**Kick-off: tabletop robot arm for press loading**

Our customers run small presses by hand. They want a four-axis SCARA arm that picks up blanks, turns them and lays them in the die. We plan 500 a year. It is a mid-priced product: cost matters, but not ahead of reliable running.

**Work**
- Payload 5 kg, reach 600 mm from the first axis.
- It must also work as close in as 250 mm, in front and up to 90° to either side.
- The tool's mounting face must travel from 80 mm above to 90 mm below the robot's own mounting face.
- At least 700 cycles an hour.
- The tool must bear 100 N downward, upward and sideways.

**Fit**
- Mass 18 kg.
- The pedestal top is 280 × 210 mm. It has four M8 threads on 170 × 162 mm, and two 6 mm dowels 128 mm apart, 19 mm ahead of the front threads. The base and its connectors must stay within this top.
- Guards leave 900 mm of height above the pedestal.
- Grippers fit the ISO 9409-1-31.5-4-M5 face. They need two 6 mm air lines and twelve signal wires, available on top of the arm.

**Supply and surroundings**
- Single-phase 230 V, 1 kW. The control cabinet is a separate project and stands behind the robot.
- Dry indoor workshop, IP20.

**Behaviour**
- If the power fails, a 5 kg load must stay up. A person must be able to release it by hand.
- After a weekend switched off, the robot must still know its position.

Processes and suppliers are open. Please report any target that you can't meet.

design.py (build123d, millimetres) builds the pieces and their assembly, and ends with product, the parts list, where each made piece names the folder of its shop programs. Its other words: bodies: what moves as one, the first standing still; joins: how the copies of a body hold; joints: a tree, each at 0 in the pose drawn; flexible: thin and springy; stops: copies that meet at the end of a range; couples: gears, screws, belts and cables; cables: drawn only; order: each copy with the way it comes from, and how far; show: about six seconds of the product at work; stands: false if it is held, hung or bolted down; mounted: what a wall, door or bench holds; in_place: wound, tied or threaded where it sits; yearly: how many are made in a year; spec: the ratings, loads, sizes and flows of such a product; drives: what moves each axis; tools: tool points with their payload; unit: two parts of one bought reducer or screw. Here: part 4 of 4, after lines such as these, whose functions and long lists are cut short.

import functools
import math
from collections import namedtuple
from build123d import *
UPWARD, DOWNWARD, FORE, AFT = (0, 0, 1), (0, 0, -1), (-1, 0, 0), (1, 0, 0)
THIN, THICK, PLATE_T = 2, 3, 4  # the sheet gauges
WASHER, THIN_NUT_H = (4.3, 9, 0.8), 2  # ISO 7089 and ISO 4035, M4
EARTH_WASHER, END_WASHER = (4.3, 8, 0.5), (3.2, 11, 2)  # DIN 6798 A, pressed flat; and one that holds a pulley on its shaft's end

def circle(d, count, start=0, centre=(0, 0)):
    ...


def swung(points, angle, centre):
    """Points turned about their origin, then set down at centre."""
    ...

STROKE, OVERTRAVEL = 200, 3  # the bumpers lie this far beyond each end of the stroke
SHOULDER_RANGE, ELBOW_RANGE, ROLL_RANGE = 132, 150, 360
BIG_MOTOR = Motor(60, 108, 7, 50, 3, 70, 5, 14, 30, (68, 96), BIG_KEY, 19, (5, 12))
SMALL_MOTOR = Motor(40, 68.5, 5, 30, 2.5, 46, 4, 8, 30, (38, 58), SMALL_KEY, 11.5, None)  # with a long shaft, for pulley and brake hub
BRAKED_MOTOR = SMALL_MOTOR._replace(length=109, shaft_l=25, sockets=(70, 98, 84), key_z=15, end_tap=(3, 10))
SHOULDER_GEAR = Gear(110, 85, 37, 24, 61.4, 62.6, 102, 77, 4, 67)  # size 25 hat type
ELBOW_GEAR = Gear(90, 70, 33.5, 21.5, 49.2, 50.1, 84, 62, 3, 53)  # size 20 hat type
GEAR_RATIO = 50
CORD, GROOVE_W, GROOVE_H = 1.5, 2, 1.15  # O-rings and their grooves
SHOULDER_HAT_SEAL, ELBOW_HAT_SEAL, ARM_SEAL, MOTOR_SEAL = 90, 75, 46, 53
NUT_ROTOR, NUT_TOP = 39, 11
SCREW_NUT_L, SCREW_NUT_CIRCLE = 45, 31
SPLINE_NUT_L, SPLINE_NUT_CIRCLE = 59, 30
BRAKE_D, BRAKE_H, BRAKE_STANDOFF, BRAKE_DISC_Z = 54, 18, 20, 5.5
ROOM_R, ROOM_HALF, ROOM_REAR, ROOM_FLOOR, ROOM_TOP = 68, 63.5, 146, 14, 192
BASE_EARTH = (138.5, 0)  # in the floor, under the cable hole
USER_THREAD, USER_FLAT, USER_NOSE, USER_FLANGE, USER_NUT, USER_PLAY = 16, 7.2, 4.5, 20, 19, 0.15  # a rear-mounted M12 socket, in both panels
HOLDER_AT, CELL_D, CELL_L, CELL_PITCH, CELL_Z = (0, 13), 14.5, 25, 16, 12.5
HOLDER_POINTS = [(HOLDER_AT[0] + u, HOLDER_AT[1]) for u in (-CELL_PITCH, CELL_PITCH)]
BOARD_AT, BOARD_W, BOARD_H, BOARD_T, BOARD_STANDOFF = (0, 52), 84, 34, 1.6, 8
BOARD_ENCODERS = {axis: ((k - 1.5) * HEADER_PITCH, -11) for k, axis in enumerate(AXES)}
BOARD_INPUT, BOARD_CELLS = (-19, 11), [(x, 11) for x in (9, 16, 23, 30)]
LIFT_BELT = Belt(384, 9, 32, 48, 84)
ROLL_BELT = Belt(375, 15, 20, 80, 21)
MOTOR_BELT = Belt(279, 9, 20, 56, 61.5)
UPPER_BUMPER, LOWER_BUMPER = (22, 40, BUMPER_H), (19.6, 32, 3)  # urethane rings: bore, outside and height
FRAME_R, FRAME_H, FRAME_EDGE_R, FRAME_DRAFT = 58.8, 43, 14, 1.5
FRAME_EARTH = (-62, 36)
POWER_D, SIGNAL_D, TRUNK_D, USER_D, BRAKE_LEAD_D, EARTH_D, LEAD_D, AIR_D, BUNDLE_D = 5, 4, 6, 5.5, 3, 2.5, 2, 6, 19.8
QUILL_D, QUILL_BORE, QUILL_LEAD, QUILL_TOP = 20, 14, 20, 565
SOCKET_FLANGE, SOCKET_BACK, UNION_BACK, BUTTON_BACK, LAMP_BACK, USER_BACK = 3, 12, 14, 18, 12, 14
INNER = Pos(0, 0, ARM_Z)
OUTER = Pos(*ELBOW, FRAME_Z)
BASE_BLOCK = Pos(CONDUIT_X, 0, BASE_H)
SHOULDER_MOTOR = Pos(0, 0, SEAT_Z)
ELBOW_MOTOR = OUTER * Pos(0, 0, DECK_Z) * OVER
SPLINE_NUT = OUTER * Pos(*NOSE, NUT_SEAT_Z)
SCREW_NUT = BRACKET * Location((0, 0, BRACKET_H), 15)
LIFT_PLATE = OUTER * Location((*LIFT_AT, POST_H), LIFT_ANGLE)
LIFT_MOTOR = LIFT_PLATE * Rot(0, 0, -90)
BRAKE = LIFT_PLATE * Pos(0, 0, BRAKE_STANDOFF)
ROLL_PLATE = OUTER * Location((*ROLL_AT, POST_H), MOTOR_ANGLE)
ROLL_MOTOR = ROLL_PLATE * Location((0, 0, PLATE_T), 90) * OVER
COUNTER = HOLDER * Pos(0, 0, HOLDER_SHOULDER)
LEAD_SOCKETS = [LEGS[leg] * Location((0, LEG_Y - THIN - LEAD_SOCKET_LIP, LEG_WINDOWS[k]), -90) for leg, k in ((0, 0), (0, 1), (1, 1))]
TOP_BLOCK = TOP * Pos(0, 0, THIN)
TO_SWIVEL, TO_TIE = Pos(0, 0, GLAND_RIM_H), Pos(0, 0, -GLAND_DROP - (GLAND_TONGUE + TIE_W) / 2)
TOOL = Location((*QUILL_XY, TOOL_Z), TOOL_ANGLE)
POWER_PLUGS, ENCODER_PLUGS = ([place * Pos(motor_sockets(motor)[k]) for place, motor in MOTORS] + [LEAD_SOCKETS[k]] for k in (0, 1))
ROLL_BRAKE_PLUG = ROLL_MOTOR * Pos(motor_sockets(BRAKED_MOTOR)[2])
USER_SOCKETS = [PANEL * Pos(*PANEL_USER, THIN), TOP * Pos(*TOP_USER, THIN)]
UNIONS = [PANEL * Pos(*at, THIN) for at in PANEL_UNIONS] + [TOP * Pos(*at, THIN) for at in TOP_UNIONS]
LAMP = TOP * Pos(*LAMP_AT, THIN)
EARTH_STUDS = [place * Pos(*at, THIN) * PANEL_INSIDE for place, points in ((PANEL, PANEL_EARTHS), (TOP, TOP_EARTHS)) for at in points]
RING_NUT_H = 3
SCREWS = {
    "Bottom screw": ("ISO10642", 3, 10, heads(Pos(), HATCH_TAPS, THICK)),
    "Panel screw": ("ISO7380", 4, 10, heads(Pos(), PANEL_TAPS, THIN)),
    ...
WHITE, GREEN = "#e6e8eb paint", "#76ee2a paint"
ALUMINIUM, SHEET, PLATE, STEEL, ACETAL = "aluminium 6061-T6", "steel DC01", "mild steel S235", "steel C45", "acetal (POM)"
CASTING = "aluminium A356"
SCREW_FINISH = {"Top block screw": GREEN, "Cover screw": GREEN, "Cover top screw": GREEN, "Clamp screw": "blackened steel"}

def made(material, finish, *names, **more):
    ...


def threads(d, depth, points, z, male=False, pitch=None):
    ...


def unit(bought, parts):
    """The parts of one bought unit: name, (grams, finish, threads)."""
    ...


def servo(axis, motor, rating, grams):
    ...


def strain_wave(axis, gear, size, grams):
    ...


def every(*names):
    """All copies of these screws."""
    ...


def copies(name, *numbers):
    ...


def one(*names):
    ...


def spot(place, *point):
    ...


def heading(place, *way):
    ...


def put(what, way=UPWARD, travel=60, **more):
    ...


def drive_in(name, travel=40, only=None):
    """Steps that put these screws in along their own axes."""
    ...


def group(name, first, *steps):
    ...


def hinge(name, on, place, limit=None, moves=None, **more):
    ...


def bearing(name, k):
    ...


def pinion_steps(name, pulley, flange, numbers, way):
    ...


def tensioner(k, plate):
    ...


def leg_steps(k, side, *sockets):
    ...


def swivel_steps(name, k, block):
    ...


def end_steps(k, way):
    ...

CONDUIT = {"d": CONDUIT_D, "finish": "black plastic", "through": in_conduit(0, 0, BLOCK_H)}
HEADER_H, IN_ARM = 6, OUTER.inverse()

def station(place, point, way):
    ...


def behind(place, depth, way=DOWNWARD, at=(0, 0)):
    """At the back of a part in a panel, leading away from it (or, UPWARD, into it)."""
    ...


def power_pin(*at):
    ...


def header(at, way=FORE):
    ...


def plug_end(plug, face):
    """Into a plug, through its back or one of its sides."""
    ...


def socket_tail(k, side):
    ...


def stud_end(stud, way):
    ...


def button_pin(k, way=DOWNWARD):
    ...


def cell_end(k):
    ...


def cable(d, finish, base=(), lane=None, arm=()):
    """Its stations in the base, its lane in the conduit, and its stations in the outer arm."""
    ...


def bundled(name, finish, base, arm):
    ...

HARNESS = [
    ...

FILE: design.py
    cable(LEAD_D, "red rubber", [cell_end(1), (139, -41, 112, (-0.5, 0, 1)), (129, -24, 147, (0.1, 0.7, 1)), header(BOARD_CELLS[1], AFT)]),
    cable(LEAD_D, "red rubber", [cell_end(2), (139, -43, 117, (-0.6, 0, 1)), (130, -29, 149, (0.1, 0.6, 1)), header(BOARD_CELLS[2], AFT)]),
    cable(LEAD_D, "red rubber", [cell_end(3), (140, -42, 120, (-0.5, -0.1, 1)), (131, -34, 150, (0.1, 0.4, 1)), header(BOARD_CELLS[3], AFT)]),
    cable(EARTH_D, "yellow rubber", [power_pin(-4, 8), (120, -30, 64, (0.1, -0.6, 1)), stud_end(EARTH_STUDS[0], DOWNWARD)]),
    cable(EARTH_D, "yellow rubber",
          [stud_end(EARTH_STUDS[1], UPWARD), (129, 36, 68, (-0.4, -0.3, -1)), (127, 25, 46, (0.3, -1, -1)),
           (*BASE_EARTH, ROOM_FLOOR + EARTH_WASHER[2] + 4, DOWNWARD)]),
    # Through the conduit
    bundled("elbow power", "orange rubber", [power_pin(-4, -8), (103, -18, 71, (-0.1, 0.2, 1)), (122, -2, 152, (0.1, -0.2, 1))],
            [(29, -7, 135, (0.6, 0, -1)), (35, -7, 123, (0.4, 0, -1)), plug_end(IN_ARM * POWER_PLUGS[1], DOWNWARD)]),
    bundled("elbow encoder", "green rubber", [header(BOARD_ENCODERS["elbow"]), (117, 11, 149, (-0.5, -0.5, 1))],
            [(17, 4, 154, (1, 0.3, -1)), plug_end(IN_ARM * ENCODER_PLUGS[1], DOWNWARD)]),
    bundled("lift power", "orange rubber", [power_pin(8, 0), (110, -7, 64, (-0.1, 0.3, 1)), (112, 9, 113, (0.3, -0.1, 1))],
            [(2, 7, 158, DOWNWARD), plug_end(IN_ARM * POWER_PLUGS[4], AFT)]),
    bundled("lift encoder", "green rubber", [header(BOARD_ENCODERS["lift"]), (100, 10, 132, (-0.1, 1, 0.3)), (119, 27, 142, (1, -0.2, 0.3))],
            [plug_end(IN_ARM * ENCODER_PLUGS[4], AFT)]),
    bundled("roll power", "orange rubber", [power_pin(0, 0), (110, -16, 64, (-0.1, 0.2, 1)), (126, -2, 144, (0.2, 0, 1))],
            [(-9, 0, 153, (-1, 0.2, -1)), plug_end(IN_ARM * POWER_PLUGS[3], (0, 1, 0))]),
    bundled("roll encoder", "green rubber", [header(BOARD_ENCODERS["roll"]), (126, -7, 129, (0.3, 1, 0)), (137, 3, 146, (0.2, -0.4, 1))],
            [(-20, 0, 156, (-1, 0.2, -0.3)), (-55, 7, 163, (-1, 0.2, 0.5)), plug_end(IN_ARM * ENCODER_PLUGS[3], (0, 1, 0))]),
    bundled("brake", "grey rubber", [power_pin(-8, 0), (111, -23, 71, (-0.1, 0.2, 1)), (117, -11, 136, (0.3, 0.1, 1))],
            [plug_end(IN_ARM * LEAD_SOCKETS[2], AFT)]),
    bundled("user", "black rubber", [behind(USER_SOCKETS[0], USER_BACK), (113, 4, 131, (0.1, 0.1, 1))],
            [(31, 1, 146, (1, 0, 0.4)), behind(IN_ARM * USER_SOCKETS[1], USER_BACK, UPWARD)]),
    bundled("earth", "yellow rubber", [stud_end(EARTH_STUDS[2], UPWARD), (122, 19, 141, (-0.4, -0.5, 1))],
            [(24, 11, 162, (1, 0.3, 0.4)), stud_end(IN_ARM * EARTH_STUDS[3], DOWNWARD)]),
    bundled("air 1", "blue plastic", [behind(UNIONS[0], UNION_BACK), (125, -11, 144, (0.5, 0.3, 1))],
            [(-22, -9, 152, (-1, -0.2, 0)), (-40, -14, 169, (-0.1, 0, 1)), behind(IN_ARM * UNIONS[2], UNION_BACK, UPWARD)]),
    bundled("air 2", "blue plastic", [behind(UNIONS[1], UNION_BACK), (121, 17, 95, (-0.3, -0.4, 1))],
            [(-25, 10, 149, (-1, 0.3, 0)), (-41, 14, 178, (0.6, -0.1, 1)), behind(IN_ARM * UNIONS[3], UNION_BACK, UPWARD)]),
    # In the outer arm: the lift motor, the release button, both brakes, the lamp and the frame's earth wire
    cable(POWER_D, "orange rubber",
          arm=[socket_tail(0, -1), (-38, 37, 124, (-1, -0.3, -0.8)), (-108, 6, 50, (-1, -0.3, -0.7)), plug_end(IN_ARM * POWER_PLUGS[2], (0, 1, 0))]),
    cable(SIGNAL_D, "green rubber",
          arm=[socket_tail(1, -1), (-42, 36, 133, (-0.9, -0.3, -1)), (-110, 10, 46, (-0.9, -0.4, -1)), (-131, 1, 26, (-1, -0.4, -0.7)),
               plug_end(IN_ARM * ENCODER_PLUGS[2], (0, 1, 0))]),
    cable(BRAKE_LEAD_D, "grey rubber",
          arm=[socket_tail(2, 1), (-31, -35, 153, (-0.9, 1, -0.1)), (-55, 12, 162, (-0.4, 0.8, 1)), button_pin(0, UPWARD)]),
    cable(BRAKE_LEAD_D, "grey rubber",
          arm=[button_pin(1), (-95, 28, 132, (-0.9, 0.2, -1)), station(IN_ARM * BRAKE, (BRAKE_D / 2, 0, BRAKE_H - 5), FORE)]),
    cable(BRAKE_LEAD_D, "grey rubber", arm=[button_pin(2), plug_end(IN_ARM * ROLL_BRAKE_PLUG, (0, 1, 0))]),
    cable(LEAD_D, "red rubber", arm=[button_pin(3), (-65, -1, 177, (-0.1, -1, 0.3)), behind(IN_ARM * LAMP, LAMP_BACK, UPWARD, (-1.2, 0))]),
    cable(LEAD_D, "blue rubber", arm=[button_pin(4), (-60, 6, 177, (-0.2, -1, 0)), behind(IN_ARM * LAMP, LAMP_BACK, UPWARD, (1.2, 0))]),
    cable(EARTH_D, "yellow rubber",
          arm=[stud_end(IN_ARM * EARTH_STUDS[4], UPWARD), (28, -13, 166, (-1, 0.2, -0.7)), (-35, 11, 124, (-0.7, 0.5, -1)),
               (-53, 27, 84, (-0.4, 0.4, -1)), (*FRAME_EARTH, FRAME_H + EARTH_WASHER[2] + 4, DOWNWARD)]),
]


PANEL_INSERTS = [*copies("Earth stud", 1, 2, 3), *copies("Board standoff", 1, 2, 3, 4), *copies("Socket nut", *range(1, 9))]
TOP_INSERTS = [*copies("Earth stud", 4, 5), *copies("Cover nut", 1, 2, 3, 4)]
LEAD_SOCKET_NAMES = ("Lift power socket", "Lift encoder socket", "Brake socket")
MOTOR_COPIES = one("Shoulder motor", "Elbow motor", "Lift motor", "Roll motor")

product = {
    "name": "Four-axis SCARA robot, 600 mm reach, 5 kg",
    "yearly": 500,
    "pieces": {
        **made(CASTING, WHITE, "Base", "Inner arm", "Outer frame"),
        **made("ABS", "#76ee2a plastic", "Cover"),
        **made(ACETAL, "#e6e8eb plastic", "Nut cover"),
        **made(SHEET, "zinc steel", "Bottom plate", "Support leg"),
        **made(PLATE, "zinc steel", "Motor plate"),
        **made(SHEET, WHITE, "Connector panel"),
        **made(SHEET, GREEN, "Top panel"),
        **made(SHEET, "blackened steel", "Wave retainer"),
        **made(STEEL, "blackened steel", "Wave hub", "Centring ring", "Brake hub", "Stop collar", "Flange cap"),
        **made(STEEL, "steel", "Countershaft"),
        **made(ALUMINIUM, WHITE, "Base conduit block", folder="conduit_block"),
        **made(ALUMINIUM, GREEN, "Arm conduit block", folder="conduit_block"),
        **made(ALUMINIUM, "black anodised", "Shoulder ring", "Elbow ring", "Tool flange"),
        **made(ALUMINIUM, "aluminium", "Shoulder seat", "Output flange", "Nut bracket", "Countershaft holder", "Screw pulley", "Spline pulley",
               "Countershaft pulley", "Lift flange", "Roll flange", "Conduit sleeve", "Harness gland"),
        **made(ALUMINIUM, "aluminium", "Lift motor pulley", "Roll pinion", "Counter pinion", set=True),
        **made("FR4", "green plastic", "Encoder board"),
        **servo("Shoulder", BIG_MOTOR, "200 V 400 W 1.27 N m, shaft seal,", 1250),
        **servo("Elbow", BIG_MOTOR, "200 V 400 W 1.27 N m, shaft seal,", 1250),
        **servo("Lift", SMALL_MOTOR, "200 V 100 W 0.32 N m, long shaft,", 450),
        **servo("Roll", BRAKED_MOTOR, "200 V 100 W 0.32 N m, holding brake 24 V 0.32 N m,", 700),
        **strain_wave("Shoulder", SHOULDER_GEAR, 25, 1310), **strain_wave("Elbow", ELBOW_GEAR, 20, 810),
        **unit("ball screw 20 x 20: hollow splined shaft, rotary nut with support bearing", {
            "Quill": (560, "chrome"), "Screw nut": (220, "steel", threads(4, -9, circle(SCREW_NUT_CIRCLE, 4, 45), NUT_TOP)),
            "Screw nut housing": (170, "steel")}),
        **unit("rotary ball spline nut 20 with support bearing", {
            "Spline nut": (280, "steel", threads(4, -9, circle(SPLINE_NUT_CIRCLE, 4, 45), NUT_TOP)), "Spline nut housing": (170, "steel")}),
        **unit("spring-applied holding brake 24 V 6 W 0.5 N m", {"Brake": (230, "zinc steel"), "Brake disc": (10, "brown plastic")}),
        **unit("ball bearing 6806-2RS", {"Swivel bearing outer ring": (16, "steel"), "Swivel bearing inner ring": (9, "steel")}),
        **unit("ball bearing 608-ZZ", {"Pinion bearing outer ring": (8.5, "steel"), "Pinion bearing inner ring": (3.5, "steel")}),
        **unit("flanged ball bearing F698-ZZ", {"Shaft bearing outer ring": (5.5, "steel"), "Shaft bearing inner ring": (2.5, "steel")}),
        **{name: {"bought": f"toothed belt {belt.length}-3GT-{belt.width}", "material": "rubber", "finish": "black rubber"}
           for name, belt in (("Lift belt", LIFT_BELT), ("Roll belt", ROLL_BELT), ("Motor belt", MOTOR_BELT))},
        **{name: {"bought": f"ORING {bore}x{CORD}", "material": "rubber NBR"}
           for name, bore in (("Shoulder spline seal", SHOULDER_GEAR.seal), ("Elbow spline seal", ELBOW_GEAR.seal), ("Hat seal", ELBOW_HAT_SEAL),
                              ("Shoulder hat seal", SHOULDER_HAT_SEAL), ("Arm seal", ARM_SEAL), ("Motor seal", MOTOR_SEAL))},
        **{name: {"bought": "urethane bumper washer {} x {} x {}, 90 Shore A".format(*size), "material": "TPU", "finish": "black rubber"}
           for name, size in (("Upper bumper", UPPER_BUMPER), ("Lower bumper", LOWER_BUMPER))},
        "Circlip": {"bought": "round wire circlip DIN 7993 A 20", "material": "spring steel", "finish": "blackened steel"},
        "Key": {"bought": "parallel key DIN 6885 A 2 x 2 x 10", "material": STEEL, "finish": "steel"},
        "End washer": {"bought": "shaft end washer 3.2 x 11 x 2", "material": STEEL, "finish": "blackened steel"},
        "Earth washer": {"bought": "serrated lock washer DIN 6798 A 4.3", "material": "spring steel", "finish": "zinc steel"},
        "Elbow buffer": {"bought": "urethane-lined steel stop collar 20 x 16, counterbored", "finish": "black rubber", "grams": 13},
        "Stop spacer": {"bought": "steel spacer 13 x 8.2 x 2", "finish": "zinc steel", "grams": 1.3},
        "Grommet": {"bought": "slit rubber cable sleeve 20 x 23 x 16", "material": "rubber", "finish": "black rubber"},
        "Cable tie": {"bought": "cable tie 4.8 x 160", "material": "PA6", "finish": "black plastic", "flexible": True},
        "Conduit end": {"bought": "sheathed corrugated conduit 27 x 23, its end", "material": "PA6", "finish": "black plastic"},
        "Conduit clip": {"bought": "locking clip for corrugated conduit 27", "material": "PA6", "finish": "black plastic", "flexible": True},
        "Power socket": {"bought": "flanged feed-through socket, shell 33, one key, 26 pins, 500 V 10 A", "finish": "zinc", "grams": 70},
        "Signal socket": {"bought": "flanged socket, shell 23, three keys, 12 pins, 50 V 3 A, shielded", "finish": "zinc", "grams": 35},
        "Harness plug": {"bought": "keyed plug, 26 contacts, 500 V 10 A, metal shell with screen clamp", "finish": "zinc", "grams": 40},
        "User socket": {"bought": "rear-mounting panel socket M12, 12 contacts, 30 V 1.5 A", "finish": "black plastic", "grams": 15,
                        "threads": threads(USER_THREAD, THIN + USER_NOSE, [(0, 0)], -THIN, True, 1.5)},
        "User nut": {"bought": "panel nut M16x1.5", "finish": "blackened steel", "grams": 3,
                     "threads": threads(USER_THREAD, RING_NUT_H, [(0, 0)], 0, pitch=1.5)},
        **{name: {"bought": bought, "material": "PBT-GF30 V0", "finish": "black plastic", "grams": 5} for name, bought in (
            ("Motor plug", "keyed servo power plug, 4 contacts and screen"), ("Encoder plug", "keyed encoder plug, 7 contacts"),
            ("Brake plug", "keyed brake plug, 4 contacts"), ("Roll brake plug", "keyed servo brake plug, 2 contacts"),
            ("Lift power socket", "snap-in servo power socket, 4 contacts and screen"),
            ("Lift encoder socket", "snap-in encoder socket, 7 contacts"), ("Brake socket", "snap-in brake socket, 4 contacts"))},
        **{name: {"bought": "push-in bulkhead union for 6 mm air tube", "finish": finish, "grams": 14,
                  "threads": threads(12, -UNION_BACK, [(0, 0)], 0, True, 1)}
           for name, finish in (("Base air union", "nickel"), ("Arm air union", GREEN))},
        "Ring nut": {"bought": "panel nut M12x1", "finish": "nickel", "grams": 2, "threads": threads(12, RING_NUT_H, [(0, 0)], 0, pitch=1)},
        "Brake button": {"bought": "flush push button 12 mm, two changeover contacts, 24 V 2 A", "finish": GREEN, "grams": 8,
                         "threads": threads(12, -BUTTON_BACK, [(0, 0)], 0, True, 1)},
        "Lamp": {"bought": "panel LED indicator 6 mm, 24 V 0.3 W", "finish": "#a5f56e plastic", "grams": 2,
                 "threads": threads(6, -LAMP_BACK, [(0, 0)], 0, True, 0.5)},
        "Lamp nut": {"bought": "panel nut M6x0.5", "finish": "nickel", "grams": 0.5, "threads": threads(6, THIN_NUT_H, [(0, 0)], 0, pitch=0.5)},
        "Cell holder": {"bought": "holder for four 1/2 AA cells, two leads each", "material": "PP", "finish": "black plastic", "grams": 16,
                        "threads": threads(3, 7.5, swung(HOLDER_POINTS, 0, (-HOLDER_AT[0], -HOLDER_AT[1])), 0)},
        "Backup cell": {"bought": "primary cell ER14250, 3.6 V 1.2 Ah", "finish": "purple plastic", "grams": 10},
        "Earth stud": {"bought": "STUD M4x12"}, "Earth nut": {"bought": "ISO4032 M4"},
        "Slot washer": {"bought": "ISO7089 M4"}, "Lock nut": {"bought": "ISO4035 M4"},
        "Socket nut": {"bought": "CLINCH M3"}, "Leg nut": {"bought": "CLINCH M3"}, "Cover nut": {"bought": "CLINCH M4"},
        "Board standoff": {"bought": f"STANDOFF M3x{BOARD_STANDOFF}"}, "Brake standoff": {"bought": f"STANDOFF M4x{BRAKE_STANDOFF}"},
        **{name: {"bought": f"{standard} M{d}x{length}", "finish": SCREW_FINISH.get(name, "zinc steel")}
           for name, (standard, d, length, _) in SCREWS.items()},
    },
    "bodies": {
        "base": one("Base"),
        "base swivel": one("Swivel bearing inner ring", "Conduit sleeve", "Conduit end", "Conduit clip"),
        "shoulder rotor": [
            *one("Shoulder motor shaft", "Shoulder wave generator", "Wave hub", "Wave retainer"),
            *every("Shoulder hub screw", "Shoulder shaft screw")],
        "inner arm": [
            *one("Inner arm", "Shoulder flexspline", "Output flange", "Arm seal", "Elbow flexspline", "Elbow ring", "Shoulder hat seal", "Hat seal"),
            *every("Shoulder hat screw", "Arm screw", "Elbow hat screw")],
        "outer arm": [
            *one("Outer frame", "Elbow circular spline", "Elbow spline seal", "Elbow motor", "Elbow buffer", "Nut cover", "Spline nut housing",
                 "Nut bracket", "Screw nut housing", "Lift motor", "Roll motor", "Brake", "Lift belt", "Roll belt", "Motor belt",
                 "Countershaft holder", "Top panel", "Brake button", "Lamp", "Lamp nut", "Cover", "Arm conduit block", "Brake plug",
                 "Roll brake plug", "Centring ring", "Pinion bearing outer ring", "Shaft bearing outer ring", *LEAD_SOCKET_NAMES),
            "Harness gland-2", "Grommet-2", "Cable tie-2", "User socket-2", *copies("Earth stud", 4, 5), *copies("Earth nut", 4, 5),
            *copies("Earth washer", 4, 5, 7), *copies("Slot washer", *range(1, 9)), *copies("Lock nut", 1, 2), *copies("Encoder plug", 2, 3, 4, 5),
            *copies("Leg nut", 1, 2, 3, 4), *copies("Cover nut", 1, 2, 3, 4),
            *copies("Motor plate", 1, 2), *copies("Support leg", 1, 2), *copies("Arm air union", 1, 2), "User nut-2",
            *copies("Brake standoff", 1, 2, 3), *copies("Ring nut", 3, 4, 5), *copies("Motor plug", 2, 3, 4, 5), "Swivel bearing outer ring-2",
            *every("Elbow spline screw", "Elbow motor screw", "Buffer screw", "Nut cover screw", "Spline nut screw", "Bracket screw",
                   "Screw nut screw", "Holder screw", "Lift motor screw", "Roll motor screw", "Brake screw", "Lift plate screw", "Roll plate screw",
                   "Tension screw", "Jack screw", "Leg screw", "Earth screw", "Top block screw", "Cover screw", "Cover top screw")],
        "arm swivel": ["Swivel bearing inner ring-2", "Conduit sleeve-2", "Conduit end-2", "Conduit clip-2"],
        "elbow rotor": [
            *one("Elbow motor shaft", "Elbow wave generator"), "Wave hub-2", "Wave retainer-2", *every("Elbow hub screw", "Elbow shaft screw")],
        "spline nut": [*one("Spline nut", "Spline pulley"), *every("Spline pulley screw")],
        "quill": [
            *one("Quill", "Tool flange", "Flange cap", "Circlip", "Lower bumper"), *copies("Stop collar", 1, 2),
            *every("Collar screw", "Clamp screw", "Flange set screw")],
        "screw nut": [*one("Screw nut", "Screw pulley", "Upper bumper"), *every("Screw pulley screw")],
        "lift rotor": [
            *one("Lift motor shaft", "Lift motor pulley", "Brake hub", "Brake disc"), *copies("Lift flange", 1, 2), *every("Brake hub set screw")],
        "countershaft": [
            *one("Countershaft", "Countershaft pulley", "Counter pinion", "Pinion bearing inner ring", "Shaft bearing inner ring"),
            *copies("Roll flange", 3, 4), *copies("Key", 1, 2), *copies("End washer", 1, 2), *copies("End screw", 1, 2)],
        "roll rotor": [*one("Roll motor shaft", "Roll pinion"), *copies("Roll flange", 1, 2), "End washer-3", "End screw-3"],
    },
    "joins": [
        ["Shoulder ring-1", "Base-1", "press"], ["Elbow ring-1", "Inner arm-1", "press"], ["Centring ring-1", "Elbow motor-1", "press"],
        ["Wave hub-1", "Shoulder wave generator-1", "press"], ["Wave hub-2", "Elbow wave generator-1", "press"],
        *[[f"{piece}-{k}", f"{mate}-{k}", how] for k in (1, 2) for piece, mate, how in (
            ("Grommet", "Harness gland", "press"), ("Cable tie", "Harness gland", "tie"), ("Conduit clip", "Conduit sleeve", "snap"))],
        *[[copy, "Connector panel-1", "press"] for copy in PANEL_INSERTS], *[[copy, "Top panel-1", "press"] for copy in TOP_INSERTS],
        *[[f"Leg nut-{k + 1}", f"Support leg-{k // 2 + 1}", "press"] for k in range(4)],
        *[[copy, "Motor plate-1", "press"] for copy in copies("Brake standoff", 1, 2, 3)],
        *[[copy, "Cell holder-1", "snap"] for copy in copies("Backup cell", 1, 2, 3, 4)],
        *[[f"{name}-{k}", block, "press"] for name in ("Swivel bearing outer ring", "Harness gland")
          for k, block in enumerate(one("Base conduit block", "Arm conduit block"), 1)],
        *[[f"Swivel bearing inner ring-{k}", f"Conduit sleeve-{k}", "press"] for k in (1, 2)],
        ["Pinion bearing outer ring-1", "Countershaft holder-1", "press"],
        *[[copy, "Countershaft-1", "press"] for copy in one("Pinion bearing inner ring", "Shaft bearing inner ring")],
        *[[copy, "Lift motor pulley-1", "stake"] for copy in copies("Lift flange", 1, 2)],
        *[[f"Roll flange-{k + 1}", one("Roll pinion", "Counter pinion")[k // 2], "stake"] for k in range(4)],
        ["Lift motor pulley-1", "Lift motor shaft-1", "glue"], ["Roll pinion-1", "Roll motor shaft-1", "glue"],
        *[[copy, "Countershaft-1", "press"] for copy in copies("Key", 1, 2)],
        *[[copy, f"Support leg-{leg}", "snap"] for copy, leg in zip(one(*LEAD_SOCKET_NAMES), (1, 1, 2))],
        *[[f"{plug}-{k}", mate, "press"] for plug, socket in zip(("Motor plug", "Encoder plug"), one(*LEAD_SOCKET_NAMES))
          for k, mate in enumerate([*MOTOR_COPIES, socket], 1)],
        ["Brake plug-1", "Brake socket-1", "press"], ["Roll brake plug-1", "Roll motor-1", "press"],
        ["Harness plug-1", "Power socket-1", "press"],
        *[[copy, "Quill-1", "clamp"] for copy in (*copies("Stop collar", 1, 2), "Tool flange-1")],
        ["Circlip-1", "Quill-1", "snap"], ["Lower bumper-1", "Quill-1", "press"], ["Upper bumper-1", "Screw pulley-1", "press"],
    ],
    # The controller holds the lift to its stroke, 0 to -200; the range listed for it runs on to the two bumpers.
    # It also keeps the nose and a load of 100 mm off the base, the conduit, and a lane 90 wide and 165 long behind the connector panel, in which
    # the cabinet's plugs stand and their cables turn down: with the shoulder more than 50 degrees to one side, the elbow folds to that side
    # by 130 degrees at most, and with the shoulder past 90 by 95. This holds all along a move.
    # Toward each end of shoulder and elbow it caps the speed, so that the dynamic brake alone stops the arm inside its range. With up to 65 N m,
    # that takes 81 degrees of the shoulder from 450 degrees a second; with 5 kg, 58 degrees from 284, and 15 from 100.
    # So the stop screw and the buffers only catch an arm that is jogged or pushed past its range (0.4 J with 5 kg at 250 mm a second).
    "joints": [
        hinge("shoulder", "base", INNER, SHOULDER_RANGE, "inner arm"),
        hinge("elbow", "inner arm", OUTER, ELBOW_RANGE, "outer arm"),
        hinge("roll", "outer arm", SPLINE_NUT, ROLL_RANGE, "spline nut"),
        {"name": "lift", "type": "slide", "on": "spline nut", "moves": "quill", "at": spot(SPLINE_NUT, 0, 0, 0), "axis": list(UPWARD),
         "range": [-STROKE - OVERTRAVEL, OVERTRAVEL]},
        hinge("shoulder rotor", "base", SHOULDER_MOTOR), hinge("elbow rotor", "outer arm", ELBOW_MOTOR),
        hinge("screw nut", "outer arm", SCREW_NUT), hinge("lift rotor", "outer arm", LIFT_MOTOR),
        hinge("countershaft", "outer arm", COUNTER), hinge("roll rotor", "outer arm", ROLL_MOTOR),
        hinge("base swivel", "base", BASE_BLOCK * TO_SWIVEL), hinge("arm swivel", "outer arm", TOP_BLOCK * TO_SWIVEL),
    ],
    "stops": [{"joint": "lift", "at": OVERTRAVEL, "between": ["Lower bumper-1", "Spline nut-1"]},
              {"joint": "lift", "at": -STROKE - OVERTRAVEL, "between": ["Stop collar-1", "Upper bumper-1"]}],
    "couples": [
        {"follows": "shoulder rotor", "drive": "shoulder", "ratio": -GEAR_RATIO, "between": one("Shoulder wave generator", "Shoulder flexspline"),
         "unit": True},
        {"follows": "elbow rotor", "drive": "elbow", "ratio": GEAR_RATIO, "between": one("Elbow wave generator", "Elbow flexspline"), "unit": True},
        # The screw nut also turns degree for degree with the roll, or the quill would climb; a couple has one driver only
        {"follows": "screw nut", "drive": "lift", "ratio": -360 / QUILL_LEAD, "between": one("Screw nut", "Quill"), "unit": True},
        {"follows": "lift rotor", "drive": "screw nut", "between": one("Lift motor pulley", "Screw pulley"), "belt": "Lift belt-1"},
        {"follows": "countershaft", "drive": "roll", "between": one("Counter pinion", "Spline pulley"), "belt": "Roll belt-1"},
        {"follows": "roll rotor", "drive": "countershaft", "between": one("Roll pinion", "Countershaft pulley"), "belt": "Motor belt-1"},
    ],
    # Shoulder and elbow are rated by their gears; lift and roll by motor and ratio, less a tenth or more for losses.
    # The roll's peak is set by its drive's current limit: 1.15 N m at the counter pinion, whose belt bears about 2.8 N m at full speed.
    # Speeds are those of one axis with a light load. The controller holds the gears to their peaks: with 5 kg at full reach it allows 1.5 g,
    # and the elbow 600 degrees a second. It also caps the joint power of the four motors at 650 W, to spare the mains.
    "drives": [
        {"joint": "shoulder", "by": one("Shoulder motor", "Shoulder motor shaft"), "rated": 39, "peak": 98, "speed": 450, "brake": False},
        {"joint": "elbow", "by": one("Elbow motor", "Elbow motor shaft"), "rated": 25, "peak": 56, "speed": 720, "brake": False},
        {"joint": "lift", "by": one("Lift motor", "Lift motor shaft"), "rated": 125, "peak": 375, "speed": 1100, "brake": True, "with": "roll"},
        {"joint": "roll", "by": one("Roll motor", "Roll motor shaft"), "rated": 3.2, "peak": 4.6, "speed": 2000, "brake": True},
    ],
    "tools": [{"on": "Tool flange-1", "at": spot(TOOL, 0, 0, 0), "payload_kg": 5}],
    "cables": [CONDUIT, *HARNESS],
    # The nuts come on transfer sleeves, which the quill pushes out, and the cover is hung on the conduit before that is fitted.
    # The elbow motor stands above its grease, on flange sealant.
    "order": [
        group("shoulder wave", one("Shoulder wave generator"), put(one("Wave hub"), UPWARD, 30)),
        group("shoulder drive", one("Output flange"), put(one("Shoulder hat seal"), DOWNWARD),
              put(one("Shoulder circular spline", "Shoulder flexspline"), DOWNWARD), *drive_in("Shoulder hat screw", 60),
              put(["@shoulder wave"], DOWNWARD),
              put(one("Shoulder spline seal"), DOWNWARD), put(one("Shoulder seat"), DOWNWARD), *drive_in("Shoulder spline screw"),
              put(one("Motor seal"), DOWNWARD), put(one("Shoulder motor", "Shoulder motor shaft"), DOWNWARD), *drive_in("Shoulder motor screw", 130),
              put(one("Wave retainer")), *drive_in("Shoulder shaft screw", 60), *drive_in("Shoulder hub screw", 60), put(one("Arm seal"))),
        {"put": one("Base")}, put(["Earth washer-6"], UPWARD, 200), *drive_in("Base earth screw", 200),
        put(["@shoulder drive"], UPWARD, 160), *drive_in("Seat screw", 90), put(one("Shoulder ring")),
        put(one("Inner arm")), *drive_in("Arm screw"), put(one("Stop spacer")),
        *drive_in("Shoulder stop", 60), put(one("Hat seal")), put(one("Elbow circular spline", "Elbow flexspline")),
        *drive_in("Elbow hat screw", 60), put(one("Elbow ring")), put(one("Elbow spline seal")),
        group("frame", one("Outer frame"), put(one("Elbow buffer"), DOWNWARD), *drive_in("Buffer screw"), put(one("Nut cover"), DOWNWARD),
              *drive_in("Nut cover screw")),
        put(["@frame"]), *drive_in("Elbow spline screw", 100),
        put(one("Spline nut housing", "Spline nut"), UPWARD, 120), *drive_in("Spline nut screw", 80), put(one("Spline pulley"), UPWARD, 80),
        *drive_in("Spline pulley screw", 80),
        pinion_steps("counter pinion", "Counter pinion-1", "Roll flange", (3, 4), UPWARD),
        group("countershaft", one("Countershaft holder"), put(bearing("Pinion", 1), DOWNWARD, 20), put(one("Countershaft")),
              put(bearing("Shaft", 1), UPWARD, 30), put(copies("Key", 1, 2), heading(COUNTER, *AFT), 10), put(["@counter pinion"], DOWNWARD, 30),
              *end_steps(1, DOWNWARD)),
        put(["@countershaft"], UPWARD, 80), {"put": one("Roll belt"), "in_place": "threaded"}, *drive_in("Jack screw"),
        put(copies("Slot washer", 1, 2)), *drive_in("Holder screw"),
        put(one("Nut bracket")), *drive_in("Bracket screw", 60), put(one("Screw nut housing", "Screw nut")), *drive_in("Screw nut screw"),
        put(one("Screw pulley")), *drive_in("Screw pulley screw"), put(one("Upper bumper")),
        group("quill", one("Quill"), put(one("Circlip"), UPWARD, 10), put(["Stop collar-1"], DOWNWARD, 480), *drive_in("Collar screw", only=1)),
        put(["@quill"], UPWARD, 300),
        pinion_steps("roll pinion", "Roll pinion-1", "Roll flange", (1, 2), DOWNWARD),
        group("roll drive", ["Motor plate-2"], put(one("Roll motor", "Roll motor shaft")), *drive_in("Roll motor screw", 120),
              put(["@roll pinion"], DOWNWARD), *end_steps(3, DOWNWARD), *tensioner(2, ROLL_PLATE)),
        pinion_steps("lift pulley", "Lift motor pulley-1", "Lift flange", (1, 2), UPWARD),
        # The lift motor goes in with its own two leads, which end at the sockets in a support leg
        group("lift drive", one("Motor plate"), put(copies("Brake standoff", 1, 2, 3), DOWNWARD, 30),
              put(one("Lift motor", "Lift motor shaft"), DOWNWARD), *drive_in("Lift motor screw", 80),
              put(["@lift pulley"]), put(one("Brake hub")), *drive_in("Brake hub set screw", 60),
              *tensioner(1, LIFT_PLATE), put(["Motor plug-3", "Encoder plug-3"], heading(LIFT_MOTOR, *AFT), 20)),
        put(["@lift drive"], UPWARD, 160), put(copies("Slot washer", 3, 4, 5)), *drive_in("Lift plate screw", 80),
        {"put": one("Lift belt"), "in_place": "threaded"}, put(one("Countershaft pulley"), UPWARD, 30), *end_steps(2, UPWARD),
        put(["@roll drive"], UPWARD, 100), {"put": one("Motor belt"), "in_place": "threaded"}, put(copies("Slot washer", 6, 7, 8), UPWARD, 120),
        *drive_in("Roll plate screw", 120), put(one("Brake", "Brake disc")), *drive_in("Brake screw"),
        put(["Earth washer-7"]), *drive_in("Earth screw"),
        group("elbow wave", one("Elbow wave generator"), put(["Wave hub-2"], DOWNWARD, 30)),
        group("elbow drive", one("Elbow motor", "Elbow motor shaft"), put(one("Centring ring"), DOWNWARD), put(["@elbow wave"], DOWNWARD),
              put(["Wave retainer-2"], DOWNWARD), *drive_in("Elbow shaft screw"), *drive_in("Elbow hub screw")),
        put(["@elbow drive"], UPWARD, 120), *drive_in("Elbow motor screw", 130),
        *leg_steps(1, 1, *LEAD_SOCKET_NAMES[:2]), *leg_steps(2, -1, "Brake socket"), *drive_in("Leg screw", 180),
        group("top panel", one("Top panel"), put(copies("Cover nut", 1, 2, 3, 4), DOWNWARD, 20), put(copies("Earth stud", 4, 5), UPWARD, 20),
              put(copies("Arm air union", 1, 2) + one("Brake button", "Lamp"), UPWARD, 30),
              put([*copies("Ring nut", 3, 4, 5), "Lamp nut-1", *copies("Earth washer", 4, 5)], DOWNWARD, 30),
              put(copies("Earth nut", 4, 5), DOWNWARD, 30)),
        put(["@top panel"]), *swivel_steps("arm", 2, "Arm conduit block-1"), *drive_in("Top block screw"),
        *swivel_steps("base", 1, "Base conduit block-1"), *drive_in("Base block screw"),
        # The harness has come with the two blocks; its user sockets go into their panels from behind
        put(["User socket-2"], DOWNWARD, 20), put(["User nut-2"], UPWARD, 20),
        put(["Motor plug-1", "Encoder plug-1"], AFT, 140), put(["Motor plug-2", "Encoder plug-2"], AFT, 40),
        put(["Motor plug-4", "Encoder plug-4", "Roll brake plug-1"], heading(ROLL_MOTOR, *AFT), 20),
        put(["Motor plug-5", "Encoder plug-5"], (0, -1, 0), 8), put(one("Brake plug"), (0, 1, 0), 8),
        group("connector panel", one("Connector panel"), put(copies("Board standoff", 1, 2, 3, 4) + copies("Earth stud", 1, 2, 3), AFT, 20),
              put(copies("Socket nut", *range(1, 9)) + copies("Earth washer", 1, 2, 3), FORE, 20), put(copies("Earth nut", 1, 2, 3), FORE, 20),
              put(one("Power socket", "Signal socket") + copies("Base air union", 1, 2), AFT, 30),
              *drive_in("Socket screw"), put(copies("Ring nut", 1, 2), FORE, 30),
              put(one("Cell holder"), FORE, 30), *drive_in("Cell holder screw"),
              put(one("Encoder board"), FORE, 30), *drive_in("Board screw"), put(copies("Backup cell", 1, 2, 3, 4), FORE, 30),
              put(one("Harness plug", "User socket"), FORE, 30), put(one("User nut"), AFT, 30)),
        put(["@connector panel"], AFT), *drive_in("Panel screw"), put(one("Bottom plate"), DOWNWARD), *drive_in("Bottom screw"),
        put(one("Cover"), UPWARD, 300), *drive_in("Cover screw", 180), *drive_in("Cover top screw"),
        put(one("Lower bumper"), DOWNWARD, 140), put(["Stop collar-2"], DOWNWARD, 140), *drive_in("Collar screw", only=2),

        put(one("Tool flange"), DOWNWARD), put(one("Flange cap"), heading(TOOL, 0, -1, 0), 30), *drive_in("Clamp screw"),
        *drive_in("Flange set screw"),
    ],
    "show": [
        {"move": {"shoulder": -60, "elbow": -75, "roll": 90}, "seconds": 0.8},
        {"move": {"lift": -85}, "seconds": 0.4},
        {"move": {"lift": 0}, "seconds": 0.4},
        {"move": {"shoulder": 72, "elbow": 80, "roll": -270}, "seconds": 1.3},
        {"move": {"lift": -85}, "seconds": 0.4},
        {"move": {"lift": 0}, "seconds": 0.4},
        {"move": {"shoulder": 0, "elbow": 0, "roll": 0}, "seconds": 0.8},
    ],
    # It is bolted on a pedestal: at full stroke the tool face is 107 below the foot.
    "stands": False,
    "mounted": one("Base"),
    "spec": {
        "grams": 18000, "volts": 230, "watts": 1000, "ip": 20,
        "mates": [["Tool flange-1", "PCD 31.5"]],
        # The payload at 2 g, the same swung sideways with the arm half folded, and the press-in force
        "loads": [{"on": "Tool flange-1", "newtons": 100, "way": list(way)} for way in (DOWNWARD, (0, 1, 0), UPWARD)],
    },
}
